Converters of packaging film buy it in wide parent rolls and sell it in narrow ones to firms that run bag and pouch machines. They need a duplex centre-wind slitter rewinder: a machine that unwinds one wide roll, cuts the film into strips and winds neighbouring strips on two separate driven shafts.

Film is never equally thick across its width, yet every strip must come out evenly tight. One operator runs the machine in a dry indoor hall without a crane, so loading a parent roll and taking off finished ones must not mean lifting them. The cut edges must run straight although parent rolls are wound unevenly. Knives and the driven draw nip must be out of reach while they turn.

| Target or limit | Value |
|---|---|
| Volume | 60 machines a year |
| Film | 900 to 1,300 mm wide, 20 to 100 µm |
| Running speed | 450 m/min |
| Parent roll | 800 mm across, up to 800 kg, core bore 76.2 mm |
| Finished rolls (set by the customers' machines) | 650 mm across; cores 76.2 mm bore, 92 mm outside |
| Load on one winding shaft | 250 kg |
| Strips | 6 in one pass, from 60 mm wide |
| Edge wander to be corrected | ±40 mm |
| Floor plan, idle and without film | 5.0 × 3.3 m |
| Height | 2.1 m |
| Heaviest single lift at installation | 4.5 t |
| Reach to knives and draw nip | EN ISO 13857 |
| Supply | 380 V three-phase 50 Hz, air at 6 bar |
| Build cost | 50,000 euros |

---

**What the film asks of the shafts**

At 450 m/min a bare 92 mm core turns at 450 / (π × 0.092) = 1,557 rpm, and a full 650 mm roll at 220 rpm. A strip 2% thicker than its neighbour ends about 3 mm larger in radius. On a rigid shaft it would then pull in film 1% faster, or 4.5 m every minute. So each core has to slip on its own.

The heavy cases are 250 kg on a winding shaft and 800 kg in the unwind. The 76.2 mm bore limits whatever passes through a core.

**Two shafts above each other**

Two 650 mm rolls can lie side by side or one above the other. I set the shafts 770 mm apart, which leaves 120 mm between full rolls. Side by side, that pitch would stretch a 2.88 m deep machine to 3.65 m, over the 3.3 m limit. Stacked, the shafts stand at 500 and 1,270 mm. The lower roll hangs 175 mm above the floor, and the gantry tops out at 1,872 mm.

**Holding a thin shaft, yet letting rolls off**

A shaft held at one end only would be simplest to unload. But a 60 mm body with three slots, loaded with 250 kg, would hang more than 9 mm at its free end. Held at both ends it sags about 1.5 mm. The moment is then 590 Nm, or 34 MPa in the slotted 42CrMo4 section.

So a hydraulic hook carries the free end while winding. To unload, an arm on a separate stand swings into line and takes the shaft's nose in a fork. The hook drops and the operator slides the rolls on to the arm. They leave through scallops in the left wall, with 19 mm under a full roll. The loaded 73 × 53 mm arm bends about 4 mm, or up to 11 mm with all the weight at its tip, and its column adds to that.

**Letting every core slip**

Each shaft carries 53 friction rings at 25 mm pitch, so a 60 mm core always covers at least one whole ring. Three bladders press oiled felt into the ring bores. At 5 bar a ring gets 3 × 10 × 25 mm × 0.5 N/mm² = 375 N. With friction of 0.18 at 30 mm radius that is about 2 Nm, to be confirmed on a test shaft.

A machine needs 106 rings, so 6,360 a year. That pays for tools: inner rings are pressed and sintered, and outer rings are stamped from 0.3 mm spring strip. Their leaves stand at 77.7 mm when free, so they grip the core.

**Cutting thick and thin film**

Shear knives suit the thicker film and razors the thin, so the machine has both. Eight dished blades run against lower sleeves with an edge every 10 mm. They make seven strips and two trims. A blade holder is 36 mm long, so cuts can stand 40 mm apart. Hand-set holders serve the cost aim; motor-driven positioning would need a drive for each blade.

The knives take their drive from the draw roller by a 48:30 belt. With 102 mm knives and a 160 mm draw roller, their edges run at 102/160 × 48/30 = 1.02 times web speed. This saves a motor and inverter. Seven razors dip into a grooved roller as the second way of cutting; six would leave only five strips between two trims.

**Keeping fingers out**

A fixed casing and apron enclose the knives, with a hinged shield as lid and back. The film leaves by an 8 mm slot 28 mm from the blades and enters by a 12 mm slot 120 mm from the lower knives. The standard asks for 20 and 100 mm. On the in-running side of the draw nip, a bar stands 4 mm off the draw roller and the casing 3.3 mm off the closed nip roller. At the nip's ends, the 58 mm between each lever and the wall would let a hand in. So an acetal block on each wall fills the space below the lever, 3 mm off the rollers. At most 7 mm stays open round the lever, over 40 mm from the pinch, where the standard asks for 20. The shield stays locked until the drives stand still.

**Lifting and steering the parent roll**

A shaft through the parent core is the usual answer. Even as a 73 × 53 mm tube, 1.6 m long, it weighs 25 kg and must be threaded in by hand. Two lift arms with chucks avoid this. Lead screws slide them along a common shaft to suit the roll's width.

An 800 kg roll on 700 mm arms needs 800 × 9.81 × 0.7 = 5.5 kNm. Two 70 mm cylinders at 50 bar give at least 2 × 19.2 kN × 0.224 m = 8.6 kNm, which leaves 3.1 kNm for the arms themselves.

For steering, a pivoting roller frame would want a free span of roughly half a web width, 650 mm. The span after the first roller is about 430 mm, and lengthening it costs depth. Instead the whole unwind, first roller included, shifts ±50 mm on four size 30 rail blocks.

**A frame that can be lifted**

On one base the whole machine, estimated at 4.7 t, would exceed the 4.5 t lift. The unwind and the unloading stand therefore have feet of their own, and the main frame comes to about 3.75 t.

Its walls are 60 mm S235 plate, flame-cut, stress-relieved and bored from one datum so that the rollers lie parallel. Cast walls would need patterns for only 120 castings a year. The plate is thick enough for M20 studs from either face.

**Making the rest at 60 a year**

Levers and brackets are cut plate with their bores finished in one set-up. Housings are 2 mm sheet, laser-cut, folded and welded, so they need no press tools. Welded unwind parts keep stock on their seats and are milled after stress relief. Free rollers are aluminium tubes, only the grooved one is steel, and all have bonded bearing plugs.

Motors, bearings, belts, cylinders, rails, brake, blower and controls are bought. The draw roller and both winding shafts each have a motor of their own, with the same 5.5 kW type, 30:48 belt drive and mounting plate for all three. At the winding shafts 36 Nm × 48/30 gives 58 Nm, about 56 Nm after belt losses, or 172 N of pull at a full roll.

**Closing the walls on the rollers**

1. Each wall gets its nip block. The right wall is then screwed and dowelled to the base from below.
2. Spindles and winding shafts go in, then the draw roller, knives, nip, lay-on frames and free rollers.
3. The left wall slides on from the left and is bolted from above.
4. Shield, ties, guide frame, gantry and hooks follow, then motors and belts.
5. Housings and electrics close the frame. Unwind and stand are aligned last.

**Check against the brief**

- **Volume:** met in the choice of processes; only the rings need series tooling.
- **Film width:** met. The chucks close to 800 mm, and roller faces are at least 1,330 mm.
- **Film thickness:** to be tested with both ways of cutting.
- **Speed:** met by the drives, at 500 m/min. Winding shafts reach 1,820 rpm, 5% above a bare core at that speed. The winding shafts' critical speed, and whether the unwind brake bears up to 100 Nm / 0.4 m × 7.5 m/s = 1.9 kW of heat, are still to be worked out.
- **Parent roll:** met, with 8.6 kNm of lift.
- **Finished rolls and shaft load:** met, at 650 mm. The shaft's 30 mm neck bears the most, up to 2.45 kN × 117 mm / 2,650 mm³ = 108 MPa, as rolls pass on to the arm. Tripled for its sharp shoulder, that is half the 650 MPa yield of quenched and tempered 42CrMo4.
- **Strips:** met with the shear knives, which cut seven. The seven razors make six between two trims, but nothing draws those trims off, as the nozzles stand ahead of the draw roller. Razor cutting with trims is missed until suction is added there, before release.
- **Even tightness:** not shown. A 60 mm core covers one or two whole rings, for 6 or 12 N of pull at a full roll. If tests confirm that spread, the rings must become narrower.
- **No lifting:** met for the parent roll, which the lift arms take off the floor. Finished rolls slide on to the unloading arms, but the model has nothing yet to take them from there; a lifting trolley must be added.
- **Edge wander:** met, ±50 mm.
- **Floor plan and height:** met, at 4.38 × 2.88 m and 1.87 m. Depth stays under 3.0 m with the empty lift arms level.
- **Heaviest lift:** 3.75 t by estimate; to be weighed.
- **Reach:** met at the shear knives and the draw nip, missed at the razors, whose points lie open. Before release, a cover must enclose them.
- **Supply:** met for motors and air units, which are chosen for it. Lamp, fans and 24 V supply also need a neutral, which the buyer has yet to confirm.
- **Build cost:** not costed; the parts must still be priced against the 50,000 euros, and the razors' trim suction, their cover, the gate and the lifting trolley add to it. Hand-set knives, one type of drive motor, the belt-driven knives and plate walls serve it.

The winding zone stays open so that rolls can be handled, which leaves the lay-on rollers and razor points within reach. Before release, a gate across the front and the left wall's scallops must close it, locked like the shield until the drives stand still, and the razors need a cover of their own for when it is open. Still to be worked out are how the gate clears the unloading arms, how the razors can be set under their cover, and how the blower's suction reaches their trims. The model has neither the gate, the razor cover nor that suction yet.

Two weak spots stay open. Shear cuts can't stand between the 10 mm steps, so the buyer must be asked whether strip widths in such steps will do. The unloading arms sag under full rolls. If a sum of arm, column and swivel play uses up the 19 mm, the scallops must be cut deeper.

design.py (build123d, millimetres) builds the pieces and their assembly, and ends with product, the parts list, where each made piece names the folder of its shop programs. Its other words: bodies: what moves as one, the first standing still; joins: how the copies of a body hold; joints: a tree, each at 0 in the pose drawn; stops: copies that meet at the end of a range; loops: pins that close a linkage; couples: gears, screws, belts and cables; followers: pushed along until they touch; springs: their two ends; order: each copy with the way it comes from, and how far; show: about six seconds of the product at work; stands: false if it is held, hung or bolted down; mounted: what a wall, door or bench holds; yearly: how many are made in a year; spec: the ratings, loads, sizes and flows of such a product; drives: what moves each axis; tools: tool points with their payload; harnesses: wires and cables with their ends, holds and runs, cut to length. Part 1 of 7:

FILE: design.py
"""Duplex centre-wind slitter rewinder for 1300 mm film, with shaftless unwind and unloading stand.

x runs along the shafts from the middle of the web, y rearward from the rewind shafts, z up.
A pair named ..._at is the (y, z) of an axis that lies along x.
"""
import math
from functools import cache

from build123d import *


def polar(r, angle, about=(0, 0)):
    return (about[0] + r * math.cos(math.radians(angle)), about[1] + r * math.sin(math.radians(angle)))


def shifted(about, offset, turn=0):
    return polar(offset[1], turn + 90, polar(offset[0], turn, about))


def heading(a, b):
    return math.degrees(math.atan2(b[1] - a[1], b[0] - a[0]))


def circle_of(d, count, start=0, about=(0, 0)):
    return [polar(d / 2, start + k * 360 / count, about) for k in range(count)]


def corners_of(width, height, about=(0, 0)):
    return [(about[0] + a * width / 2, about[1] + b * height / 2) for a in (-1, 1) for b in (-1, 1)]


def row_of(pitch, count, about=0):
    return [about + (k - (count - 1) / 2) * pitch for k in range(count)]


# Fits and standards
sides = (-1, 1)
press, heavy_press, snug, play, end_play = 0.08, 0.1, 0.04, 0.06, 0.2
seat_fit = 0.02  # a bearing's outer ring in its N7 seat, a key in its P9 seat
reliefs = {20: (16.4, 5), 50: (47.7, 4), 60: (57, 4)}  # DIN 76 thread undercuts: diameter and width
sheet, bend_r = 2, 2
pitches = {4: 0.7, 5: 0.8, 6: 1, 8: 1.25, 10: 1.5, 12: 1.75, 16: 2, 20: 2.5, 24: 3}
key_sizes = {18: (6, 6, 3.5, 2.8), 30: (8, 7, 4, 3.3), 35: (10, 8, 5, 3.3), 38: (10, 8, 5, 3.3), 45: (14, 9, 5.5, 3.8),
             50: (14, 9, 5.5, 3.8), 100: (28, 16, 10, 6.4)}  # DIN 6885: width, height, depth in shaft, depth in hub
bearing_sizes = {6006: (30, 38, 55, 13), 6007: (35, 43.6, 62, 14), 6210: (50, 62.8, 90, 20), 6212: (60, 76, 110, 22)}
shaft_clip, bore_clip = (41, 33, 1.5, 1.6), (65, 56, 2, 2.15)  # DIN 471 35 and DIN 472 62: outside, inside, thickness, width of the groove
port_d, port_pitch = 13.16, 1.337  # G1/4
tee_thread, tee_pitch, tee_rise, tee_half, wye_rise, wye_pitch = 9.73, 0.907, 14, 18, 30, 13  # G1/8 push-in fittings
stud_d, stud_length, stud_depth = 20, 25, 38

# Frame
base_t, base_left, base_front, base_rear, base_ear = 30, -1130, 50, 1200, -120
wall_in, wall_t, top = 750, 60, 1640
wall_out = wall_in + wall_t
left_front, right_front, rear, low_rear = 100, -110, 1060, 960
rear_edge = [(low_rear, base_t), (low_rear, 790), (rear, 850)]
top_r, scallop_r, scallop_drop = 25, 337, 7  # a 650 roll leaves with 19 under it, for the sag of shaft and unloading arm
shaft_z = (500, 1270)
shaft_at = [(0, z) for z in shaft_z]
sling_hole, sling_d = (172, 320), 36
window_size, window_at, exhaust_at = (110, 126), (346, 150), (615, 150)
port_at, trim_port_d = (400, 765), 76
tie_at, tie_d, tie_bore, tie_length = [(890, 480), (655, 1300), (900, 1560)], 80, 64, 2 * wall_in - 30
wall_middle, sole_hole, sole_seat, sole_depth = wall_in + wall_t / 2, (17.5, 26), 17, 40  # the right wall is screwed and dowelled from under the base
foot_t, foot_window, foot_window_r = 40, (160, 110), 17  # the left wall is bolted from above through two windows, and slides off for an overhaul
foot_windows = [(y, base_t + foot_t + foot_window[1] / 2) for y in (460, 790)]
sole_screws = {-1: [y for middle, _ in foot_windows for y in row_of(90, 2, middle)], 1: row_of(240, 5, (right_front + low_rear) / 2)}
sole_dowels = {-1: [y for y, _ in foot_windows], 1: [sole_screws[1][0] + 60, sole_screws[1][-1] - 60]}
screw_spots, dowel_spots = ({side: [(side * wall_middle, y) for y in rows[side]] for side in sides} for rows in (sole_screws, sole_dowels))
dowel_d, dowel_length, dowel_depth = 12, 40, 24
lifting_y, lifting_tap = (340, 720), (24, 50)  # eye bolts in the top of both walls, either side of the centre of mass
cover_size, cover_screws = (130, 166), [(0, v) for v in row_of(146, 2)]  # behind the spare window
passage_at, passage_size = (620, 440), (110, 90)  # the way for cables and hoses through the left wall
jack_at = [(-1076, 130), (-715, 110), (704, -50), (-715, 1140), (704, 1140), (1540, 1140)]

# Free rollers
face, roller_d, roller_bore, raw_bore, plug_length = 1330, 80, 67, 65, 30
axle_d, journal_d, axle_shoulder = 35, 30, 648
floating_d, bearing_float = journal_d - 0.02, 1  # the left bearing slides on a g6 seat as the tube warms
arm_in, arm_t = 672, 20
arm_out = arm_in + arm_t
fitted_d, fitted_depth, axle_tap_depth = 12, 10, 36  # shoulder screws in reamed holes hold the axles parallel
layon_core_d, nip_core_d, nip_d, large_roller_d = 73, 98, 125, 88
idler_at = [shifted(at, (490, 55)) for at in shaft_at]
parting_at, grooved_at = (305, 916), (500, 922)
groove_pitch, groove_w, groove_depth = 5, 1.5, 3
static_at = [(466, 705), (480, 1428)]

# Draw roller and nip
draw_at, draw_d, draw_bore, draw_face, draw_shaft_d = (650, 887), 160, 140, 1360, 50
drive_journal_d, unit_square, unit_set_z = 35, 92, 39  # UCF207
nip_at, nip_pivot_at, nip_crank = (626, 1030), (750, 1040), 125
nip_pin_at = shifted(nip_pivot_at, (0, nip_crank))
nip_post_at = shifted(nip_pin_at, (150, 0))
nip_gap, nip_bar_size = 4, (15, 70)  # under the web a square face keeps fingers off the draw roller, and over it the knife casing
nip_bar_at = shifted(draw_at, (draw_d / 2 + nip_gap + nip_bar_size[0] / 2, 3 + nip_bar_size[1] / 2))
nip_bar_taps, nip_bar_tap_depth = [(0, v) for v in row_of(44, 2)], 28
nip_bar_screws = [shifted(nip_bar_at, spot) for spot in nip_bar_taps]
nip_block_top, nip_block_screws = 1003, [(645, 986), (720, 925)]  # a block on each wall closes the nip's end below the lever

# Knives
web_w, cuts, razor_cuts = 1300, row_of(180, 8), row_of(210, 7)  # the outer knives trim 20 off each edge
grooves = row_of(groove_pitch, web_w // groove_pitch + 1)
knife_at, knife_d, knife_w, knife_count, knife_bore, knife_thread = (880, 907), 102, 170, 8, 70, 16
edge_pitch, knife_groove = 10, (3, 3, 0.5)  # the lower knives have an edge at every pitch; width, depth and corner of the groove beside it
knife_stack, knife_grooves = knife_count * knife_w / 2, range(0, knife_w, edge_pitch)
blade_d, blade_t, blade_bore, overlap, holder_w, holder_d, top_shaft_d = 118, 1.2, 70, 0.75, 25, 98, 50
dish, dish_r, blade_seat, drive_pin, drive_pin_r = 0.3, 50, 2.2, (4, 10), 43.5  # the lower knife holds the blade as far off its shoulder as it is dished
garter_r, garter_cord, garter_cone, holder_end = 36, 4, 30, 11  # 8 N of tension on this cone is 29 N of side load
garter_z = dish + blade_t + garter_cord / 2
rest_d, rest_w = blade_d + 2, 14
blade_at = shifted(knife_at, (0, (knife_d + blade_d) / 2 - overlap))
gear_module, gear_teeth, gear_x, gear_w = 2.5, (41, 46), 703, 30
throw, eccentric_d, eccentric_turn, eccentric_lead = 3, 85, -18, 2  # lifts the blades 2.3, with the gears still 2.2 in mesh
eccentric_bore, eccentric_end, blade_bearing_w = bearing_sizes[6007][2], wall_t - 2, bearing_sizes[6007][3]
clip_grooves = (-bore_clip[3], blade_bearing_w)
knife_shift, shift_spring = 1.5, (100, 87, 4)  # the left knob draws the blades against their edges; eased, it lets a wave spring push them off
blade_shaft_start, journal_pilot, journal_length, knife_port_d = -700, (26, 20), 135, 106  # for changing blades and knife rings
journal_tap = (blade_shaft_start + journal_pilot[1], blade_shaft_start + journal_pilot[1] + stud_depth)
eccentric_at = polar(-throw, eccentric_turn, blade_at)
quadrant_t, quadrant_swing, quadrant_slot_r, quadrant_reach, handle_d, handle_turn = 10, 45, 100, 155, 25, -28
casing_front, casing_rear, casing_top, casing_half = 814, 1052, 1102, wall_in - bend_r - sheet - 1  # inside faces; knives, gears, handle and knobs all lie within
exit_slot, entry_slot = (957, 965), (891, 903)  # for the web: 8 high at 28 from the blades, and 12 high at 120 from the lower knives
nip_guard_y, nip_guard_half, casing_window = 692, arm_in - 3, (830, 652, 708)  # the opening: its front edge, and half its width in the roof and in the back
casing_path = [(nip_guard_y + 20, nip_pivot_at[1]), (nip_guard_y, nip_pivot_at[1]), (nip_guard_y, exit_slot[1] + 4), (casing_front, exit_slot[1]), (casing_front, casing_top),
               (casing_rear, casing_top), (casing_rear, entry_slot[0] + 2)]
apron_front, apron_floor, apron_rear = 807, 826, casing_rear + sheet
apron_path = [(apron_front + 15, exit_slot[0]), (apron_front, exit_slot[0]), (apron_front, apron_floor), (apron_rear - 40, apron_floor), (apron_rear, apron_floor + 24), (apron_rear, entry_slot[0])]
tab_reach, tab_hole, tab_margin = 32, 18, 15
casing_tabs = [((casing_front, 1015), 180, row_of(50, 2)), ((apron_rear, casing_path[-1][1] + tab_margin), 180, [0])]  # root, the way that it points, screws along it
apron_tabs = [((910, apron_floor + sheet), -90, row_of(80, 2))]
casing_screws, apron_screws = ([shifted(at, (tab_hole, v), turn) for at, turn, row in tabs for v in row] for tabs in (casing_tabs, apron_tabs))
shield_top, shield_back, shield_lip, shield_overlap = casing_top + sheet, apron_rear + 1, (18, 160), 8
shield_at, shield_grip_z, hinge_half = (797, shield_top - handle_d / 2), 1000, wall_in - 0.5
shield_swing = heading(shield_at, tie_at[1]) - math.degrees(math.asin(((tie_d + handle_d) / 2 + sheet) / math.dist(shield_at, tie_at[1])))  # past centre, on to the middle tie
guard_lock_size, guard_lock_slot, guard_lock_taps, guard_tongue = (110, 36), (28, 20, 4), [(45, 0), (90, 0)], (42, 12, 3)
shield_lock_at, tongue_standoff, door_lock_at = (1140, 1078), 17, (-35, -62)  # the head of each guard lock
razor_at, razor_lever_turn, razor_t, clamp_w, clamp_r, razor_screw = (457, 1025), 112, 0.4, 15, 27, 46
razor_turn = heading(razor_at, grooved_at)
razor_reach = math.dist(razor_at, grooved_at) - large_roller_d / 2 + 2
knife_knob_at = polar(quadrant_slot_r, handle_turn + quadrant_swing / 2, eccentric_at)
knife_handle_at = polar(quadrant_reach, handle_turn, eccentric_at)
razor_knob_at = polar(quadrant_slot_r, razor_lever_turn - quadrant_swing / 2, razor_at)

# Rewind shafts and spindles
ring_w, ring_count, ring_d, ring_land, ring_land_d = 25, 53, 75, 6, 67  # for cores of 76.2 bore
band_t, band_w, band_sides, band_flat = 0.3, ring_w - ring_land - 1, 8, 16  # the outer ring is a spring band on eight lobes
band_lobe = ring_d / 2 - band_t - band_flat / 2 / math.sin(math.pi / band_sides)
band_seat = band_lobe + band_flat / 2 / math.tan(math.pi / band_sides)
leaf_count, leaf_root, leaf_length, leaf_w, leaf_turn, leaf_r, leaf_gap = 4, 6.5, 13.5, (12, 4), 10, 4 * band_t, 0.8  # free, the tips stand on 77.7
band_play, ring_flange, barb_pocket = 0.1, (74.5, 2), (10, 1)  # the flange takes the push of a roll that is doffed, and two barbs that of a core going on
barb_turns, barb_length, barb_w, barb_turn, barb_r = (135, 315), 9, 4, 4.5, 8 * band_t
ring_x = row_of(ring_w, ring_count, -ring_w / 2)
rings_end = ring_w * ring_count / 2
body_d, body_end, air_d, seal_recess = 60, 738, 8, (16, 1.3)
strip_turns, strip_w, strip_t, strip_length, strip_floor = (0, 120, 240), 10, 4, 2 * rings_end, 18  # three felt strips give a ring 2 Nm at 5 bar
bladder_h, bladder_wall, stem_x, stem_length = 7.6, 1, 645, 8
sleeve_end, support_end, nose_end, nose_spigot, nose_grip, nose_tap_depth = -822, -894, -927, 10, 22, 36
sleeve_screw_x = row_of(32, 4, -732)
pilot_d, pilot_length, fork_w, fork_mouth = 34, 16, 35, (48, 23.5)  # the nose rests in the fork of the unloading arm once the hook has dropped
hub_d, hub_face, hub_t, hub_circle = 125, 730, 18, 100
spindle_bearing_x, spindle_end, housing_d, housing_end, housing_circle = (760, 908), 1020, 140, 930, 172
housing_flange_t, spindle_seat_d = 20, 45
eye_at = [shifted(at, (190, dz)) for at in shaft_at for dz in (-95, 120)]
eye_screws = row_of(64, 2)

# Lay-on frames
pivot_at = [shifted(at, (250, 310)) for at in shaft_at]
elbow, tip, stay = (-224, -115), (-285, -237), (40, -48)
layon_swing, boss_r, elbow_r, stay_d = 46, 33, 29, 30
stay_at = [shifted(at, stay) for at in pivot_at]  # a cylinder pushes on each end of the stay, on a lever that grows with the frame's moment
layon_post_at = [shifted(at, (460, -60)) for at in pivot_at]  # full stroke lifts the roller clear of a 650 roll
bush_d, bush_length = 38, 30

# Support hooks
hook_x, hook_t, hook_reach, hook_drop, support_d = -865, 30, 390, (68, 53), 73
hook_at = [(hook_reach, z) for z in shaft_z]
hook_lug, hook_swing = (-150, -75), 70
hook_pin_at = [shifted(at, hook_lug, drop) for at, drop in zip(hook_at, hook_drop)]

# Cylinders: across, rod, closed length between the eyes, stroke, pin, width of the eyes, square barrel
cylinders = {"lay-on": (77, 20, 418, 50, 16, 25, True), "nip": (64, 16, 130, 25, 12, 16, True),
             "hook": (50, 22, 412, 190, 16, 25, False), "lift": (82, 40, 326, 160, 25, 30, False)}
rod_extensions = {"lay-on": 250}
hook_post_at = [polar(sum(cylinders["hook"][2:4]), -19, shifted(at, hook_lug)) for at in hook_at]  # the hook is level at full stroke, set by the threaded rod eye
cylinder_ports = {"lay-on": ((45, 110), (0, 1, 0)), "nip": ((60, 85), (0, -1, 0)), "hook": ((50, 85), (0, 0, 1)), "lift": ((65, 100), (0, 0, -1))}  # from the rear eye, and their side
port_rise, port_depth, air_cylinders = 5, 9, ("lay-on", "nip")
tee_at = [shifted(post, (u, cylinders["lay-on"][0] / 2 + port_rise + tee_rise + 1), heading(post, pin)) for post, pin in zip(layon_post_at, stay_at) for u in cylinder_ports["lay-on"][0]]
pin_threads = {12: (10, 16), 16: (12, 18)}  # ISO 7379: thread and its length
hook_pin_seat = 15  # the shoulders of the hook pins stand in fitted bores
eye_pins = {kind: (cylinders[kind][4], cylinders[kind][5] + sunk) for kind, sunk in (("lay-on", 0), ("nip", 0), ("hook", hook_pin_seat))}
stay_pin = (eye_pins["lay-on"][0], eye_pins["lay-on"][1] + arm_t)
spanner_sizes, flats_z, post_tap_depth = {35: 30, 45: 41, 50: 46}, (4, 22), 28
hook_collar = -wall_out - hook_x - hook_t

# Belt drives
belt_pitch, small_teeth, large_teeth, belt_w, belt_t, pulley_w, pulley_hub = 8, 30, 48, 30, 2.6, 38, 15
belt_x, knife_belt_x, belt_centres = 965, 865, 363.3
pulley_key_z, pulley_key, gear_key, lever_key = 26, 40, 25, 25
lever_keys = row_of(2 * arm_out - lever_key, 2)
jockey_at, jockey_d, jockey_w, jockey_throw = (775, 845), 62, 34, 5
jockey_x, jockey_post_at = knife_belt_x + (pulley_w - jockey_w) / 2, shifted(jockey_at, (jockey_throw, 0))
driven_at, motor_turn = [*shaft_at, draw_at], (0, 0, -70)
motor_at = [polar(belt_centres, turn, at) for at, turn in zip(driven_at, motor_turn)]
motor_plate_x, motor_plate_t, motor_spigot, motor_recess, motor_circle = 1020, 20, 230, 230.12, 265  # IEC 132 B5
motor_x = motor_plate_x + motor_plate_t
pillar_spots = [polar(185, angle) for angle in (0, 135, 225)]
pillar_at = [shifted(at, spot, turn) for at, turn in zip(motor_at, motor_turn) for spot in pillar_spots]

# Gantry and guide frame
bracket_t = 20
bracket_in = wall_in - bracket_t
gantry_screws = [(485, 1560), (545, 1560), (515, 1612)]
rail_at, beam_at, beam_size, beam_wall, beam_holes = (260, 1800), (450, 1842), (80, 60), 4, row_of(300, 4)
beam_under = beam_at[1] - beam_size[1] / 2
pointer_x, pointer_turn = row_of(185, len(cuts)), heading(rail_at, shaft_at[1])
lamp_length, lamp_screws = 1270, row_of(1300, 2)
guide_foot_at = (1018, 1278)
guide_screws, guide_dowels = corners_of(44, 70, guide_foot_at), [shifted(guide_foot_at, (0, v)) for v in row_of(90, 2)]
unwind_roller_at, guide_at = (1315, 1300), (1160, 900)  # the first rides on the unwind's carriage
board_turn, board_span, board_ends, board_lift, board_hook_x = 77, 240, (38, 20), 18, 600
sensor_bar_at, sensor_x, sensor_screws = (1160, 1415), 665, [polar(r, -58) for r in (105, 135)]
sensor_box, sensor_eye = ((42, 92), (-143, -68), (-55, 0)), (-133, -15)  # reads the web's edge in the free span, 25 after it leaves the carriage's roller
board_bar_at = [polar(r, board_turn, (1180, 1000)) for r in (0, board_span)]

# Trim blower and hydraulic pack
blower_at, blower_w, outlet_drop, outlet_end, duct_d = (265, exhaust_at[0], 285), 110, 170, 345, 100
blower_feet = corners_of(190, 160, (110, 0))
duct_start = 720
pipe_d, pipe_wall, pipe_y, pipe_z, hose_wall, cuff = 50, 1.5, 780, 430, 3, 25
wye_turn, wye_leg, wye_stem = 45, 130, 55
nozzle_x, nozzle_z, nozzle_bar_at = 640, (700, 925), (835, 780)
hose_bend, hose_grip, clip_t, branch_d = 100, 0.2, 0.7, 80  # the branch is wider than both hoses together, so that they draw 20 m/s
pack_at, pack_feet = (-620, 300, 155), corners_of(200, 240, (0, 440))

# Housings
housing_x, housing_front, slot_w, slot_z = -1120, 340, 112, (130, 1340)
cabinet_x, cabinet_front, slant_start, slant_end = 1610, -400, -185, 1155
door_gap, door_depth, hinge_out, lock_inset = 3, 15, 7, 45
frame_margin, frame_lip, seal_w, seal_t, seal_squeeze, corner_gap = 10, 8, 12, 6, 2, 0.2
frame_depth = door_depth + seal_t - seal_squeeze + sheet
cam_t, cam_ramp, cam_gap = 4.5, 2.8, 0.4
tongue_depth = frame_depth + cam_gap + cam_t
housing_door_y, housing_door_w, vent_spots = 930, 550, row_of(280, 2, 275)
doors = [  # name, corner of the opening at the hinges, outward, width, height, heights of the hinges and of the lock
    ("Lower door-1", (housing_x, housing_door_y, 62), (-1, 0, 0), housing_door_w, 626, (85, 530), 300),
    ("Upper door-1", (housing_x, housing_door_y, 858), (-1, 0, 0), housing_door_w, 746, (100, 646), 340),
    ("Front door-1", (1246, cabinet_front, 324), (0, -1, 0), 340, 1284, row_of(385, 4, 642), 642),
    ("Side door-1", (cabinet_x, -20, 324), (1, 0, 0), 490, 1284, row_of(900, 2, 642), 642),
    ("Side door-2", (cabinet_x, 530, 324), (1, 0, 0), 490, 1284, row_of(900, 2, 642), 642)]
lug_t, lug_reach = 6, 25
housing_lugs = [((housing_front + sheet + lug_reach, 1480), 180), ((rear - sheet - lug_reach, 1480), 0),
                ((low_rear - sheet - lug_reach, 640), 0), ((low_rear - sheet - lug_reach, 160), 0)]
cabinet_lugs = [((y, top - sheet - lug_reach), 90) for y in (0, 800)]
cabinet_feet = [(cabinet_x - sheet - lug_reach, y) for y in (100, 900)]
panel_size, panel_z, panel_screws = (386, 816), 1118, [(u, v) for u in row_of(366, 2) for v in row_of(396, 3)]
screen_v, screen_size, screen_cutout = 282, (271, 213), (240, 184)
screen_screws = corners_of(256, 150)
device_hole, device_d = 22.5, 22  # 22 mm control devices
device_rows = [[(u, v) for u in row_of(77, 4)] for v in (106, 27, -62, -141, -223)] + [[(u, -302) for u in row_of(70, 5)]]
rack_x, rack_y, rack_w, rack_t = 1400, -110, 380, 5
rack_screws = [(u, z) for z in (base_t + sheet + lug_reach, top - sheet - lug_reach) for u in row_of(240, 2)]
inverter_spots, inverter_screws, inverter_foot = [(-80, 1055), (0, 1440), (90, 1055)], [(0, -124), (0, 124)], 7.5  # on the back of the plate
duct_z, duct_size, duct_length, duct_gaps = (1560, 1310, 1060, 810), (60, 80), 320, row_of(60, 5, -20)
riser_u, riser_length = (rack_w - duct_size[0]) / 2, duct_z[0] - duct_z[-1] + duct_size[0]
din_z, din_u, din_length, din_screws = [z - 125 for z in duct_z], -25, 300, row_of(280, 2)
back_rail_z, pole = 620, 18
rail_units = {  # rail (the fifth is on the right wall, the sixth on the back of the plate), places along it, width, height, depth
    "Controller": (0, [-120], 110, 90, 86), "Analogue module": (0, [-47], 34, 90, 86), "Safety relay": (0, [17], 90, 100, 90), "Guide driver": (0, [81], 34, 90, 86),
    "Sensor breaker": (0, [110], pole, 82, 80), "Circuit breaker": (1, row_of(3 * pole, 3, -94), 3 * pole, 82, 80), "Small breaker": (1, [14, 69], 3 * pole, 82, 80),
    "Standstill monitor": (1, [110], 22.5, 100, 90),
    "Contactor": (2, [-152.5, -107], 45, 78, 88), "Motor starter": (2, row_of(23, 4, -38), 22.5, 100, 90), "Brake driver": (2, [31], 45, 100, 80),
    "Control breaker": (2, [63, 81], pole, 82, 80), "Safety breaker": (2, [99], pole, 82, 80), "Guide breaker": (2, [117], pole, 82, 80),
    "Terminal strip": (3, [-50], 245, 70, 85), "Earth terminal": (3, [99], 51, 70, 70),
    "Air manifold": (4, [-70], 120, 50, 40), "Balance manifold": (4, [2.5], 22, 50, 40), "Proportional valve": (4, [40, 100], 50, 50, 80), "Power supply": (5, [-40], 60, 110, 90)}
terminal_rows = {**{name: (pole, 1) for name in rail_units if "breaker" in name}, "Contactor": (13, 2), "Terminal strip": (5, 4), "Earth terminal": (10.2, 1),  # pitch and tiers
                 "Power supply": (8, 1), **dict.fromkeys(("Guide driver", "Brake driver"), (5.08, 1)),
                 **dict.fromkeys(("Controller", "Analogue module", "Safety relay", "Standstill monitor", "Motor starter"), (5.08, 2))}
combs, comb_pin, comb_z = {"Power comb": ("Circuit breaker", 12), "Control comb": ("Control breaker", 4)}, (4, 10, 1.5), 30  # the first breaker that each feeds, and its pins
isolator_terminals = (5, 11, 2)  # columns, pitch and tiers
isolator_at, gland_at, gland_d, air_rail_at, earth_at, earth_stud_at = (-170, 680), (-290, 80), 32, (-40, 880), (-60, 300), (-150, 490)
fan_spots, air_unit_at, station_at = [(1400, z) for z in (420, 1090, 1430)], (1060, 800), (950, 1250)  # a fan and two outlets in the cabinet's back
side_fan_at, fan_size, fan_cutout, fan_depth = (-225, 285), 323, 292, 130  # fresh air passes the controls before the motors; 1100 m3/h take 2.9 kW out at 7 K
door_switch_at, switch_length, switch_gap = (-30, -80), 60, 3
switch_nut = frame_depth - sheet - switch_gap
lock_cable_at, lock_grommet_d = (890, 930), 25  # in the cabinet's back, and large enough for an M12 plug
rod_d, ladder_at, rung_z, rung_socket = 16, (1170, -40), (260, 900, 1560), (22, 25)  # the bars that cables and hoses are tied to
staple_sizes, staple_bend, staple_depth, glue_gap = {"Cable rail": (1000, 60), "Short rail": (200, 45)}, 30, 20, 0.1  # span and height
base_rail_at, wall_rail_at, clip_at, clip_rise = (100, 940), (150, 900), (-1065, housing_front + sheet, 470), 6
girder_rails = [(-540, -1, 290), (540, -1, 290), (0, 1, 220)]  # x, the front or rear face, z
static_holes, beam_exit = [(520, 660), (440, 1385)], 690  # through the right wall
wall_grommets = {  # places, hole and bore; slit to go round the bundle
    "Loom grommet": ([(800, 90)], 50, 28), "Air grommet": ([(815, 1300)], 25, 10.5), "Sensor grommet": ([(930, 1480)], 18, 4.8),
    "Gantry grommet": ([(620, 1590)], 25, 15), "Static grommet": (static_holes, 18, 5), "Hose grommet": (tee_at, 18, 12)}

# Unloading stand
column_x, column_top, column_d, column_bore = -2440, 1400, (116, 108, 100), 80
stand_size, stand_t, stand_flange_d, stand_circle, stand_jack_turn = (600, 560), 20, 300, 240, -20
swivel, swivel_corner, swivel_bore = 150, 25, 124
boom_d, boom_bore, boom_plate, boom_tip, boom_end = 73, 53, 20, -1035, -930
boom_screws, boom_grip, tip_cone = corners_of(70, 110), 12, (2.5, 25)
boom_swing, stop_dz, detent_dz, boom_tap_depth = 90, 35, -35, 19
stop_d, stop_length, stop_turn, stop_groove = 16, 40, 135, (17, 4.5)  # through the thick corner of the hub
plunger_d, plunger_length, dimple_d, plunger_lift, grease_groove = 16, 24, 10, 2.1, (5, 1)  # the pin is as large as its dimple and drops 2.9 into it

# Unwind
unwind_at, unwind_turn, unwind_reach, unwind_lift = (1670, 585), -27, 700, 36
chuck_at = polar(unwind_reach, unwind_turn, unwind_at)
bed_size, bed_t, pad_t, rail_x, rail_span, rail_length, guide_travel = (1320, 570), 25, 28, 520, 420, 280, 50
rail_spots = corners_of(2 * rail_x, rail_span, (0, unwind_at[0]))
rail_holes, block_holes, block_top = row_of(80, 4), corners_of(52, 72), 42  # size 30 rail and flange block
rail_z = bed_t + pad_t
guide_stop = (30, 60, 85)
bed_jacks = corners_of(680, 430)
rail_guard, rail_guard_at = (300, 8, 100), (500, unwind_at[0] - 275)  # keeps trim and feet off the front rails
sole_z, sole_t, sole_w = rail_z + block_top, 20, 160
girder_size, pedestal_size, girder_wall, girder_end = (300, 200), (150, 300), 8, 1067
girder_z = sole_z + sole_t + girder_size[1] / 2
pedestal_x, pedestal_top, pedestal_cap = 975, 505, 20
pedestal_length = pedestal_top - pedestal_cap - girder_z - girder_size[1] / 2
mast_size, mast_wall, mast_z, gusset_z, gusset_t = (wall_t, 120), 5, (125, 1265), (135, 270), 20  # two posts in line with the walls carry the first roller
mast_front, roller_overhang = unwind_roller_at[0] - 30, guide_travel + 5  # its face is longer by the guide's travel at each end
mast_rear = mast_front + mast_size[1]
block_x, block_w, block_foot, block_bolts = 900, 50, 20, [(u, 35) for u in row_of(196, 2)]
swing_d, swing_journal, swing_bush = 100, 80, 90
feather_x, feather_length, feather_turns = 595, 600, (0, 180)  # opposite keys carry an arm as a couple, so that its bore runs free
feather_seat = feather_length + key_sizes[swing_d][0]
lever_x, lever_t, lift_r, lift_foot_at = 835, 60, 250, (1890, 140)
lift_pin_d, lift_eye_w = cylinders["lift"][4:6]
cheek_t, fork_depth, lift_clip = (lever_t - lift_eye_w) / 2, 38, (23.9, 1.2)  # both eyes of a lift cylinder stand in a fork, on a pin with a DIN 471 circlip
dog_d, dog_length, dog_depth, dog_turn = 12, 30, 6, -90  # a screw sunk in the shaft takes the lead screw's thrust off the lever
lift_switch_at, lift_switch_x, lift_switch_nut = polar(200, unwind_turn + 1, unwind_at), lever_x + lever_t + 2, 26  # sees the lever until a full roll leaves the floor
lift_pin_at = polar(lift_r, unwind_turn, unwind_at)
screw_eye = polar(118, 146)
screw_at = shifted(unwind_at, screw_eye, unwind_turn)
screw_d, screw_lead, nut_d, nut_circle, nut_flange, gearbox_x, gearbox_half, gearbox_circle = 30, 6, 42, 56, 12, 971, 36.5, 75
gearbox_spigot, gearbox_tap_depth = (60, 2.5), 18  # worm box 040
gearmotor_turn, spool_flange, thrust_x = -35, 14, lever_x + lever_t + 10.1
lift_arm_x, lift_arm_t, slider_d, slider_x, clamp_in, clamp_out = 700, 50, 140, (555, 765), 260, 70
collar_x, collar_w, collar_bore, collar_pin = lift_arm_x - nut_flange - clamp_in, 18, 22, (8, 40)  # the lead nut's inner stop
lift_arm_r, quill_d, quill_x, chuck_x, brake_plate_t = (95, 82), 130, (690, 800), 660, 12
chuck_nose, flute_d, flute_circle, chuck_thread, brake_key_x, brake_shaft_end = 54, 18, 86, 17, 862, 890
seat_relief, cap_seat, cap_grip, cap_depth, cap_t = (49.4, 2.5), 122, 10, 20, 4
pulse_x, pulse_r, pulse_hole, pulse_turn, grease_x, grease_turn = 769, 32, 14, -150, 640, 0
brake_screws = [polar(120, angle) for angle in (0, 105, 255)]
hood_turn, hood_lip = 190, (19, 25)
brake_box, brake_box_at = (80, 90, 58), (150, 85, 90 + unwind_turn)
hood_screws = [polar(151, angle) for angle in (70, 110)]
hood_taps = [shifted((0, 0), spot, unwind_turn - hood_turn) for spot in hood_screws]
actuator_at, actuator_x, actuator_length, tongue_x, tongue_t = (1120, 150), 45, 245, -290, 10
ball_eye, tail_length = (12, 16, 32), 35  # a ball eye at both ends: bore, width and outside
actuator_sole, actuator_feet, actuator_block = (330, 90, 10), row_of(280, 2), 60
actuator_sole_x = actuator_x + 50


# Places

def along(x, at, side=1, turn=0):
    """On an axis along x: the piece's z points to that side, and its x is turned from +y toward +z."""
    return Location(Plane((x, *at), x_dir=(0, *polar(1, turn)), z_dir=(side, 0, 0)))


def both(x, at, turn=0):
    """Left and right, each with its z outward."""
    return [along(side * x, at, side, turn) for side in sides]


def twins(x, t, at, turn=0):
    """Left and right for a plate of thickness t whose inner face is at x, both the same way round."""
    return [along(-x - t, at, 1, turn), along(x, at, 1, turn)]


def radial(r, z, angle=90):
    """At radius r from a piece's axis, with z outward."""
    return Location(Plane((*polar(r, angle), z), x_dir=(0, 0, 1), z_dir=(*polar(1, angle), 0)))


def upright(origin, outward):
    """On an upright face: z outward, y up."""
    return Location(Plane(origin, x_dir=Vector(0, 0, 1).cross(Vector(outward)), z_dir=outward))


def facing(origin, outward, x_dir=None):
    return Location(Plane(origin, x_dir=x_dir, z_dir=outward))


flip = Rot(180, 0, 0)
standing = (Align.CENTER, Align.CENTER, Align.MIN)


# Sketches and features that many pieces share

def outline(*corners):
    """A polygon of corners (u, v) or (u, v, radius)."""
    with BuildSketch() as sketch:
        Polygon(*[c[:2] for c in corners], align=None)
        for u, v, r in [c for c in corners if len(c) == 3]:
            fillet(sketch.vertices().sort_by_distance((u, v, 0))[0], r)
    return sketch.sketch


def rounded(size, r, *spots):
    """A rectangle with round corners at each of the spots."""
    with BuildSketch() as sketch:
        with Locations(*spots):
            RectangleRounded(*size, r)
    return sketch.sketch


def wrapped(*eyes):
    """The outline drawn taut round circles (u, v, radius), given anticlockwise; one of negative radius presses on it from outside."""
    pairs = list(zip(eyes, eyes[1:] + eyes[:1]))
    normals = [heading(a, b) - math.degrees(math.acos((a[2] - b[2]) / math.dist(a[:2], b[:2]))) for a, b in pairs]
    with BuildSketch() as sketch:
        with BuildLine():
            for (a, b), n, m in zip(pairs, normals, normals[1:] + normals[:1]):
                strand = Line(polar(a[2], n, a), polar(b[2], n, b))
                TangentArc(strand @ 1, polar(b[2], m, b), tangent=strand % 1)
        make_face()
    return sketch.sketch


def folded(*path, t=sheet):
    """The section of a bent sheet that lies to the left of the path; a third figure is a bend's own inside radius."""
    ways = [heading(a, b) for a, b in zip(path, path[1:])]
    near, far = [path[0]], [polar(t, ways[0] + 90, path[0])]
    for corner, before, after in zip(path[1:], ways, ways[1:]):
        turn, r = (after - before + 180) % 360 - 180, corner[2] if len(corner) == 3 else bend_r
        near.append((*corner[:2], r + t * (turn > 0)))
        far.append((*polar(t / math.cos(math.radians(turn / 2)), before + turn / 2 + 90, corner), r + t * (turn < 0)))
    return outline(*near, path[-1], polar(t, ways[-1] + 90, path[-1]), *far[::-1])


def turned(start, *steps, bore=0, edge=0.5, lead=0):
    """The half section of a round piece along z: steps (diameter, up to z) from start; the bore is a diameter or such steps.
    edge and lead are the chamfers at both ends of the outside and of the bore."""
    def stairs(rows, cut):
        points = [p for (d, z1), z0 in zip(rows, [start] + [z for _, z in rows]) for p in ((d / 2, z0), (d / 2, z1))]
        (r0, z0), (r1, z1) = points[0], points[-1]
        return [(r0 - cut, z0), (r0, z0 + abs(cut)), *points[1:-1], (r1, z1 - abs(cut)), (r1 - cut, z1)] if cut else points
    return Plane.XZ * outline(*stairs(steps, edge), *stairs(bore if isinstance(bore, list) else [(bore, steps[-1][1])], -lead)[::-1])


def seat(number):
    """The bore that holds a bearing's outer ring."""
    return bearing_sizes[number][2] - seat_fit


def boss(spots, d, z0, z1, plane=Plane.XY, mode=Mode.ADD):
    with Locations(*[plane.location * Pos(u, v, min(z0, z1)) for u, v in spots]):
        Cylinder(d / 2, abs(z1 - z0), align=standing, mode=mode)


def drill(spots, d, z0, z1, plane=Plane.XY):
    boss(spots, d, z0, z1, plane, Mode.SUBTRACT)


def block(xs, ys, zs, mode=Mode.ADD):
    with Locations((min(xs), min(ys), min(zs))):
        Box(*(abs(b - a) for a, b in (xs, ys, zs)), align=Align.MIN, mode=mode)


def cross_hole(d, r0, r1, z, angle=90):
    drill(centre, d, r0, r1, Plane(radial(0, z, angle)))


def end_holes(d, half, depth=30):
    for side in sides:
        drill(centre, d, side * half, side * (half - depth))


def spanner_flats(d, z0, z1):
    for side in sides:
        block((side * spanner_sizes[d] / 2, side * d), (-d, d), (z0, z1), Mode.SUBTRACT)


def key_outline(d, z, length, tight=seat_fit):
    width, _, depth, _ = key_sizes[d]
    with BuildSketch(Plane(radial(d / 2 - depth, z, 0))) as sketch:
        SlotOverall(length, width - tight)
    return sketch.sketch


def keyseat(d, z, length, turn=0):
    extrude(Rot(0, 0, turn) * key_outline(d, z, length), key_sizes[d][1], mode=Mode.SUBTRACT)


def keyed_bore(d, z0, z1, ease=0, turns=(0,)):
    width, _, _, depth = key_sizes[d]
    drill(centre, d, z0, z1)
    with Locations(*[Rot(0, 0, turn) for turn in turns]):
        block((0, d / 2 + depth), (-(width + ease) / 2, (width + ease) / 2), (z0, z1), Mode.SUBTRACT)


centre = [(0, 0)]


@cache
def make_sleeve(d, bore, length, edge=0.5, lead=0):
    """A plain tube, ring, bush or disc from z = 0."""
    with BuildPart() as part:
        revolve(turned(0, (d, length), bore=bore, edge=edge, lead=lead), Axis.Z)
    return part.part


@cache
def make_flat(length, width, t, r=0):
    """A plain plate or block standing on z = 0."""
    with BuildPart() as part:
        with BuildSketch():
            RectangleRounded(length, width, r) if r else Rectangle(length, width)
        extrude(amount=t)
    return part.part


@cache
def make_bar(d, half):
    """A cross bar, tapped M10 at both ends."""
    with BuildPart() as part:
        revolve(turned(-half, (d, half)), Axis.Z)
        end_holes(10, half)
    return part.part


# Frame

def make_base_plate():
    with BuildPart() as part:
        extrude(outline((base_left, base_front, 10), (470, base_front, 40), (630, base_ear, 40), (cabinet_x, base_ear),
                        (cabinet_x, base_rear, 10), (base_left, base_rear, 10)), base_t)
        drill(jack_at, 20, 0, base_t)
        drill(cabinet_feet, 8, 0, base_t)
        drill(screw_spots[-1], 16, 0, base_t)
        drill(screw_spots[1], sole_hole[0], 0, base_t)
        drill(screw_spots[1], sole_hole[1], 0, sole_seat)
        drill([shifted(blower_at, spot) for spot in blower_feet] + [shifted(pack_at, spot) for spot in pack_feet]
              + [(actuator_sole_x + u, actuator_at[0]) for u in actuator_feet], 10, 0, base_t)
        drill([(x, y) for x in (-1040, 1480) for y in (420, 880)], 18, 0, base_t)  # for M16 floor anchors
        drill([(x, base_rail_at[1]) for x in row_of(staple_sizes["Cable rail"][0], 2, base_rail_at[0])], rod_d + glue_gap, 0, base_t)
        drill(dowel_spots[-1] + dowel_spots[1], dowel_d - seat_fit, 0, base_t)
    return part.part


def wall_features(inner, outer):
    """The bores and holes that both walls get, bored as a pair; inner and outer are the z of the two faces."""
    inward = math.copysign(1, outer - inner)
    drill([*pivot_at, nip_pivot_at, razor_at], bush_d, inner, outer)
    drill([eccentric_at], eccentric_d, inner, outer)
    drill([draw_at], 45, inner, outer)
    drill([knife_at], 45 if inward > 0 else knife_port_d, inner, outer)  # with its bearing off, the knife rings come out through the left wall
    drill([*idler_at, parting_at, grooved_at, shield_at], fitted_d, inner, outer)
    drill([*static_at, nozzle_bar_at], 11, inner, outer)
    drill(nip_bar_screws + nip_block_screws, 9, inner, outer)
    drill(tie_at, 17.5, inner, outer)
    drill([shifted(shaft_at[1], sling_hole)], sling_d, inner, outer)
    drill([*gantry_screws, *guide_screws, knife_knob_at], 10, inner, inner + inward * 30)
    drill([nip_post_at, *layon_post_at], stud_d, inner, inner + inward * stud_depth)
    drill([spot for at in (draw_at, knife_at) for spot in corners_of(unit_square, unit_square, at)], 12, outer, outer - inward * 32)
    drill(guide_dowels, dowel_d - seat_fit, inner, inner + inward * dowel_depth)
    drill(apron_screws + casing_screws, 6, inner, inner + inward * 16)
    drill([(wall_t / 2, y) for y in lifting_y], lifting_tap[0], top, top - lifting_tap[1], Plane.ZX)


def sole_holes(spots, d, depth):
    drill([(wall_t / 2, y) for y in spots], d, base_t, base_t + depth, Plane.ZX)


def make_left_wall():
    with BuildPart() as part:
        extrude(outline((left_front, base_t), *rear_edge, (rear, top, top_r), (left_front, top, top_r)), wall_t)
        drill([(y, z - scallop_drop) for y, z in shaft_at], 2 * scallop_r, 0, wall_t)  # the finished rolls leave through these scallops
        wall_features(wall_t, 0)
        extrude(rounded(passage_size, 25, passage_at), wall_t, mode=Mode.SUBTRACT)
        extrude(rounded(foot_window, foot_window_r, *foot_windows), wall_t, mode=Mode.SUBTRACT)
        sole_holes(sole_screws[-1], sole_hole[0], foot_t)
        sole_holes(sole_dowels[-1], dowel_d, foot_t)
        drill([eccentric_at], shift_spring[0] + 1, wall_t, wall_t - shift_spring[2])
        drill([shifted(shaft_at[0], sling_hole)], sling_d, 0, wall_t)
        drill([port_at], trim_port_d - heavy_press, 0, wall_t)
        drill([razor_knob_at], 10, wall_t, wall_t - 30)
        drill([*hook_at, *hook_post_at], stud_d, 0, stud_depth)
        drill([at for at, _ in housing_lugs], 8, 0, 24)
    return part.part


def make_right_wall():
    with BuildPart() as part:
        extrude(outline((right_front, base_t), *rear_edge, (rear, top, top_r), (right_front, top, 10)), wall_t)
        wall_features(0, wall_t)
        extrude(rounded(window_size, 12, window_at, exhaust_at), wall_t, mode=Mode.SUBTRACT)
        sole_holes(sole_screws[1], 16, sole_depth)
        sole_holes(sole_dowels[1], dowel_d, dowel_depth)
        drill([shifted(window_at, spot) for spot in cover_screws], 6, wall_t, wall_t - 16)
        drill(shaft_at, housing_d, 0, wall_t)
        drill([spot for at in shaft_at for spot in circle_of(housing_circle, 6, 30, at)], 12, wall_t, wall_t - 32)
        drill([*pillar_at, jockey_post_at], stud_d, wall_t, wall_t - stud_depth)
        drill([at for at, _ in cabinet_lugs] + [earth_at], 8, wall_t, wall_t - 24)
        drill([shifted(air_rail_at, (0, v)) for v in din_screws], 5, wall_t, wall_t - 14)
        drill([(wall_rail_at[0], z) for z in row_of(staple_sizes["Cable rail"][0], 2, wall_rail_at[1])], rod_d + glue_gap, wall_t, wall_t - dowel_length)
        drill(eye_at, 18, 0, wall_t)
        for spots, d, _ in wall_grommets.values():
            drill(spots, d, 0, wall_t)
        drill([(y + u, z) for y, z in eye_at for u in eye_screws], 6, 0, 16)
    return part.part


def make_window_cover():
    with BuildPart() as part:
        add(make_flat(*cover_size, sheet, 8))
        drill(cover_screws, 6.6, 0, sheet)
    return part.part


@cache
def make_tie_plug():
    with BuildPart() as part:
        revolve(turned(-40, (tie_bore - 0.2, -15), (tie_d, 0), bore=16, edge=1), Axis.Z)
    return part.part


stud_steps = [(stud_d, -reliefs[stud_d][1]), (reliefs[stud_d][0], 0)]
posts = {"Motor pillar": (45, motor_plate_x - wall_out, 12), "Nip post": (35, wall_in - arm_out - cylinders["nip"][5], 10), "Jockey post": (35, jockey_x - wall_out, 10),
         "Lay-on post": (35, wall_in - arm_out - cylinders["lay-on"][5], 12), "Hook post": (45, -wall_out - hook_x, 12, hook_pin_seat)}  # across, length, thread, seat


@cache
def make_post(d, length, tap, sunk=0):
    """A stand-off with an M20 stud for the wall, two spanner flats and a tapped end."""
    with BuildPart() as part:
        revolve(turned(-stud_length, *stud_steps, (d, length), edge=1.5), Axis.Z)
        drill(centre, tap, length, length - sunk - post_tap_depth)
        if sunk:
            drill(centre, eye_pins["hook"][0], length, length - sunk)
        spanner_flats(d, *flats_z)
    return part.part


@cache
def make_cable_rail(span, height):
    with BuildPart() as part:
        with BuildLine(Plane.XZ) as path:
            FilletPolyline((-span / 2, 0), (-span / 2, height), (span / 2, height), (span / 2, 0), radius=staple_bend)
        with BuildSketch():
            with Locations((-span / 2, 0)):
                Circle(rod_d / 2)
        sweep(path=path.wire())
    return part.part


# Rollers

def plug_seats(length):
    return [(roller_bore, plug_length - length / 2), (raw_bore, length / 2 - plug_length), (roller_bore, length / 2)]


@cache
def make_roller_tube(d, bore=None, length=face):
    """With a plain bore if one is given, or else with a seat for an end plug at each end."""
    with BuildPart() as part:
        revolve(turned(-length / 2, (d, length / 2), bore=bore or plug_seats(length)), Axis.Z)
    return part.part


def make_unwind_tube():
    return make_roller_tube(roller_d, length=face + 2 * roller_overhang)


def make_grooved_tube():
    steps = [step for z in grooves for step in ((large_roller_d, z - groove_w / 2), (large_roller_d - 2 * groove_depth, z + groove_w / 2))]
    with BuildPart() as part:
        revolve(turned(-face / 2, *steps, (large_roller_d, face / 2), bore=plug_seats(face)), Axis.Z)
    return part.part


@cache
def make_end_plug():  # housing seat 6006; bonded in, so that the seat keeps its size
    with BuildPart() as part:
        revolve(turned(-plug_length, (roller_bore - snug, 0), bore=[(49, axle_shoulder - face / 2), (seat(6006), 0)], edge=1, lead=1), Axis.Z)
    return part.part


def axle_section(half, end_d=journal_d, shoulder=axle_shoulder):
    """Two 6006 seats with circlip grooves either side of the middle: the right one locates the roller, and the left one floats."""
    clip = shoulder + bearing_sizes[6006][3]
    left_clip = -clip - bearing_float
    return turned(-half, (min(end_d, floating_d), left_clip - 1.6), (28.6, left_clip), (floating_d, bearing_float - shoulder), (axle_d, shoulder),
                  (journal_d, clip), (28.6, clip + 1.6), (end_d, half), edge=1)


@cache
def make_axle(half, overhang=0):
    with BuildPart() as part:
        revolve(axle_section(half, shoulder=axle_shoulder + overhang), Axis.Z)
        end_holes(10, half, axle_tap_depth)
        end_holes(fitted_d, half, fitted_depth + 1)
    return part.part


def make_draw_shaft():
    with BuildPart() as part:
        revolve(turned(-860, (drive_journal_d, -wall_in + 5), (draw_shaft_d, wall_in - 5), (drive_journal_d, spindle_end), edge=1), Axis.Z)
        for x in (knife_belt_x, belt_x):
            keyseat(drive_journal_d, x + pulley_key_z, pulley_key)
    return part.part


def make_draw_disc():
    return make_sleeve(draw_bore - 0.1, draw_shaft_d + 0.1, 25)


def make_nip_shaft():
    with BuildPart() as part:
        revolve(turned(-wall_in - bush_length, (journal_d - play, wall_in + bush_length), edge=1), Axis.Z)
        for x in lever_keys:
            keyseat(journal_d, x, lever_key)
    return part.part


@cache
def make_nip_lever():
    roller = (nip_at[0] - nip_pivot_at[0], nip_at[1] - nip_pivot_at[1])
    with BuildPart() as part:
        extrude(wrapped((0, 0, 28), (*roller, 22)), arm_t)
        extrude(wrapped((0, 0, 20), (0, nip_crank, 14)), arm_t)
        keyed_bore(journal_d, 0, arm_t)
        drill([roller], fitted_d, 0, arm_t)
        drill([(0, nip_crank)], 10, 0, arm_t)
        cross_hole(8, 0, 30, arm_t / 2, -90)
    return part.part


def make_nip_block(side):
    """Drawn where it stands, close to rollers, lever, casing and nip bar, and clear of the draw shaft."""
    inner, back, over = arm_in - 4, nip_guard_y - 2, draw_at[1] + draw_d / 2 + 3
    with BuildPart() as part:
        extrude(Pos(0, 0, side * inner) * outline((625, 946), (700, 890), (732, 890), (732, 966), (back, 966), (back, nip_block_top), (625, nip_block_top)),
                side * (wall_in - inner))
        block((0, rear), (0, over), (0, side * (draw_face / 2 + 3)), Mode.SUBTRACT)
        drill(nip_block_screws, 8, side * wall_in, side * (wall_in - nip_bar_tap_depth))
    return part.part


def make_nip_bar():
    with BuildPart() as part:
        Box(*nip_bar_size, 2 * wall_in)
        for side in sides:
            drill(nip_bar_taps, 8, side * wall_in, side * (wall_in - nip_bar_tap_depth))
    return part.part


# Knives

def make_knife_shaft():  # M70 x 2 for a KM14 nut
    with BuildPart() as part:
        revolve(turned(-860, (drive_journal_d, -wall_in + 5), (top_shaft_d, -knife_stack - knife_thread), (knife_bore, knife_stack), (88, gear_x),
                       (top_shaft_d, wall_in - 5), (drive_journal_d, knife_belt_x + 55), edge=1), Axis.Z)
        keyseat(top_shaft_d, gear_x + gear_w / 2, gear_key)
        keyseat(drive_journal_d, knife_belt_x + pulley_key_z, pulley_key)
    return part.part


def blade_bearing_steps(z):
    """Shoulder, seat and circlip groove for a 6007 that begins at z."""
    return (42, z), (drive_journal_d, z + blade_bearing_w), (shaft_clip[1], z + blade_bearing_w + shaft_clip[3])


def make_blade_shaft():  # shaft seat 6007
    end = wall_in + 20
    with BuildPart() as part:
        revolve(turned(blade_shaft_start, (top_shaft_d, wall_in - 14), *blade_bearing_steps(wall_in - knife_shift), (drive_journal_d, end),
                       bore=[(journal_pilot[0], journal_tap[0]), (stud_d, journal_tap[1]), (0, end)], edge=1), Axis.Z)
        keyseat(top_shaft_d, gear_x + gear_w / 2, gear_key)
    return part.part


def make_blade_journal():  # shaft seat 6007
    """Unscrewed, it slides out into the left housing with its bearing on it, and leaves a gap through which the blade holders come off their shaft."""
    d, shoulder = journal_pilot
    end = shoulder + journal_length
    with BuildPart() as part:
        revolve(turned(-stud_length, *stud_steps, (d - seat_fit, shoulder), *blade_bearing_steps(shoulder + blade_shaft_start + wall_in), (drive_journal_d - play, end), edge=1.5), Axis.Z)
        spanner_flats(drive_journal_d, *(end - z for z in flats_z))
    return part.part


@cache
def make_knife_ring():
    """A grooved sleeve: the left flank of each groove is a cutting edge, and the lands carry the web."""
    r, bore, (width, depth, corner) = knife_d / 2, (knife_bore + play) / 2, knife_groove
    rim = [point for z in knife_grooves for point in ((r - depth, z, corner), (r - depth, z + width, corner), (r, z + width), (r, z + edge_pitch))]
    with BuildPart() as part:
        revolve(Plane.XZ * outline((bore, 0), (r - depth, 0), *rim[1:], (bore, knife_w)), Axis.Z)
    return part.part


@cache
def make_blade():  # dished, so that only its edge touches the lower knife
    r, bore = blade_d / 2, blade_bore / 2
    with BuildPart() as part:
        revolve(Plane.XZ * outline((bore, dish), (dish_r, dish), (r, 0), (r - 2, dish + blade_t), (bore, dish + blade_t)), Axis.Z)
        drill([(drive_pin_r, 0)], drive_pin[0] + 0.5, 0, dish + blade_t)
    return part.part


def garter_ramp():
    """Foot and top of the cone that the garter spring lies on, as (r, z)."""
    touch, slope, r = polar(garter_cord / 2, 180 - garter_cone, (garter_r, garter_z)), math.tan(math.radians(garter_cone)), (blade_bore - play) / 2
    return (touch[0] - (touch[1] - garter_z) * slope, garter_z), (r, touch[1] + (r - touch[0]) / slope)


@cache
def make_blade_holder():
    """The garter spring runs down a cone on to the blade, and a pin in the shoulder drives it."""
    foot, crest = garter_ramp()
    with BuildPart() as part:
        revolve(turned(-holder_w, (holder_d, 0), (blade_bore - play, holder_end), bore=top_shaft_d + play, lead=0.5), Axis.Z)
        revolve(Plane.XZ * outline((crest[0], blade_seat), crest, foot, (foot[0], blade_seat)), Axis.Z, mode=Mode.SUBTRACT)
        drill([(drive_pin_r, 0)], drive_pin[0] - seat_fit, -drive_pin[1], 0)
        cross_hole(8, 0, holder_d / 2, -holder_w / 2)
    return part.part


def make_rest_collar():
    """Parked beyond the lower knives. For a blade change it is slid over them, and carries the lifted shaft while its left journal is out."""
    with BuildPart() as part:
        revolve(turned(0, (rest_d, rest_w), bore=top_shaft_d + end_play, edge=1, lead=0.5), Axis.Z)
        cross_hole(8, 0, rest_d / 2, rest_w / 2)
    return part.part

def milled_keyway():  # round corners, so that the laminate isn't notched
    (width, _, _, depth), r = key_sizes[top_shaft_d], 3.5
    return rounded((4 * r, width), r, (top_shaft_d / 2 + depth - r, 0))


def make_gear(teeth, phase, laminate=False):
    pitch_r = gear_module * teeth / 2
    base_r, root_r, tip_r = pitch_r * math.cos(math.radians(20)), pitch_r - 1.25 * gear_module, pitch_r + gear_module

    def involute(r):
        pressure = math.acos(min(1, base_r / r))
        return math.tan(pressure) - pressure

    def flank(middle, side):
        return [polar(r, middle + side * math.degrees(math.pi / (2 * teeth) + involute(pitch_r) - involute(r))) for r in (root_r, pitch_r, tip_r)]
    with BuildPart() as part:
        with BuildSketch():
            with BuildLine():
                for k in range(teeth):
                    middle = phase + k * 360 / teeth
                    rising, falling = flank(middle, -1), flank(middle, 1)
                    ThreePointArc(*rising)
                    ThreePointArc(rising[2], polar(tip_r, middle), falling[2])
                    ThreePointArc(*falling[::-1])
                    Line(falling[0], flank(middle + 360 / teeth, -1)[0])
            make_face()
        extrude(amount=gear_w - 14)
        boss(centre, 80, 0, gear_w)
        keyed_bore(top_shaft_d, 0, gear_w)
        if laminate:
            extrude(milled_keyway(), gear_w, mode=Mode.SUBTRACT)
        cross_hole(8, 0, 40, gear_w - 7)
    return part.part


@cache
def make_eccentric():  # housing seat 6007, H7 right through
    """The bearing is a sliding fit between two circlips, which carry the blades' side load; with the outer one out, it leaves by the chamfered end."""
    r = eccentric_bore / 2
    with BuildPart() as part:
        revolve(turned(-quadrant_t, (eccentric_d - play, eccentric_end), edge=1), Axis.Z)
        drill([(throw, 0)], eccentric_bore, -quadrant_t, eccentric_end)
        for z in clip_grooves:
            drill([(throw, 0)], bore_clip[0], z, z + bore_clip[3])
        with Locations((throw, 0, eccentric_end - eccentric_lead)):
            Cone(r, r + eccentric_lead, eccentric_lead, align=standing, mode=Mode.SUBTRACT)
    return part.part


@cache
def make_quadrant(bore):
    """A hand lever with an arc slot, whose ends are its stops, for the clamp knob."""
    half = quadrant_swing / 2
    with BuildPart() as part:
        extrude(wrapped((0, 0, bore / 2 + 10), (*polar(quadrant_slot_r, -half), 18), (quadrant_reach, 0, 16), (*polar(quadrant_slot_r, half), 18)), quadrant_t)
        drill(centre, bore, 0, quadrant_t)
        with Locations((quadrant_reach, 0, quadrant_t)):
            CounterSinkHole(5.5, 11.2, counter_sink_angle=90)
        with BuildSketch():
            with BuildLine(mode=Mode.PRIVATE):
                arc = CenterArc((0, 0), quadrant_slot_r, 0.3 - half, quadrant_swing - 0.6)
            SlotArc(arc, 11)
        extrude(amount=quadrant_t, mode=Mode.SUBTRACT)
    return part.part


def make_knife_handle():
    return make_bar(handle_d, wall_in - quadrant_t - knife_shift / 2)


def wall_tabs(tabs):
    """The ends of a guard's sheet that are folded against both walls."""
    section = Plane.XZ * folded((tab_reach, wall_in), (0, wall_in), (0, -wall_in), (tab_reach, -wall_in))
    for at, turn, row in tabs:
        extrude(Pos(*at) * Rot(0, 0, turn) * section, row[-1] + tab_margin, both=True)
        drill([shifted(at, (tab_hole, v), turn) for v in row], 6.6, -wall_in, wall_in)


def make_knife_casing():
    """Reaches from wall to wall above the web, from the nip roller to behind the knives; the shield closes its opening."""
    edge, roof_half, back_half = casing_window
    with BuildPart() as part:
        extrude(folded(*casing_path), casing_half, both=True)
        wall_tabs(casing_tabs)
        block((edge, rear), (0, top), (-roof_half, roof_half), Mode.SUBTRACT)
        block((casing_rear - 2 * bend_r, rear), (0, top), (-back_half, back_half), Mode.SUBTRACT)
        for side in sides:
            block((0, nip_guard_y + 8), (nip_block_top, top), (side * nip_guard_half, side * wall_in), Mode.SUBTRACT)
            block((0, nip_pivot_at[0]), (blade_at[1], top), (side * nip_guard_half, side * wall_in), Mode.SUBTRACT)
    return part.part


def make_knife_apron():
    """A trough from wall to wall that shuts the lower knives in under the web."""
    with BuildPart() as part:
        extrude(folded(*apron_path), casing_half, both=True)
        wall_tabs(apron_tabs)
    return part.part


def make_blade_shield():
    """The casing's lid and back. It swings up on its own hinge, whether the blades are lifted or down."""
    _, roof_half, back_half = casing_window
    foot = (shield_back, entry_slot[1] + 1)
    with BuildPart() as part:
        extrude(folded((shield_at[0], shield_top), (shield_back, shield_top), foot, polar(*shield_lip, foot)), back_half + shield_overlap, both=True)
        for side in sides:
            block((0, rear), (shield_top - 2 * bend_r, top), (side * (roof_half + shield_overlap), side * wall_in), Mode.SUBTRACT)
            block((0, rear), (0, foot[1] + 7), (side * (back_half - 4), side * wall_in), Mode.SUBTRACT)
    return part.part


def make_hinge_bar():
    """Its two shoulder screws seat in it and turn in the walls."""
    with BuildPart() as part:
        revolve(turned(-hinge_half, (handle_d, hinge_half)), Axis.Z)
        end_holes(10, hinge_half, axle_tap_depth)
        end_holes(fitted_d, hinge_half, fitted_depth - 1)
    return part.part
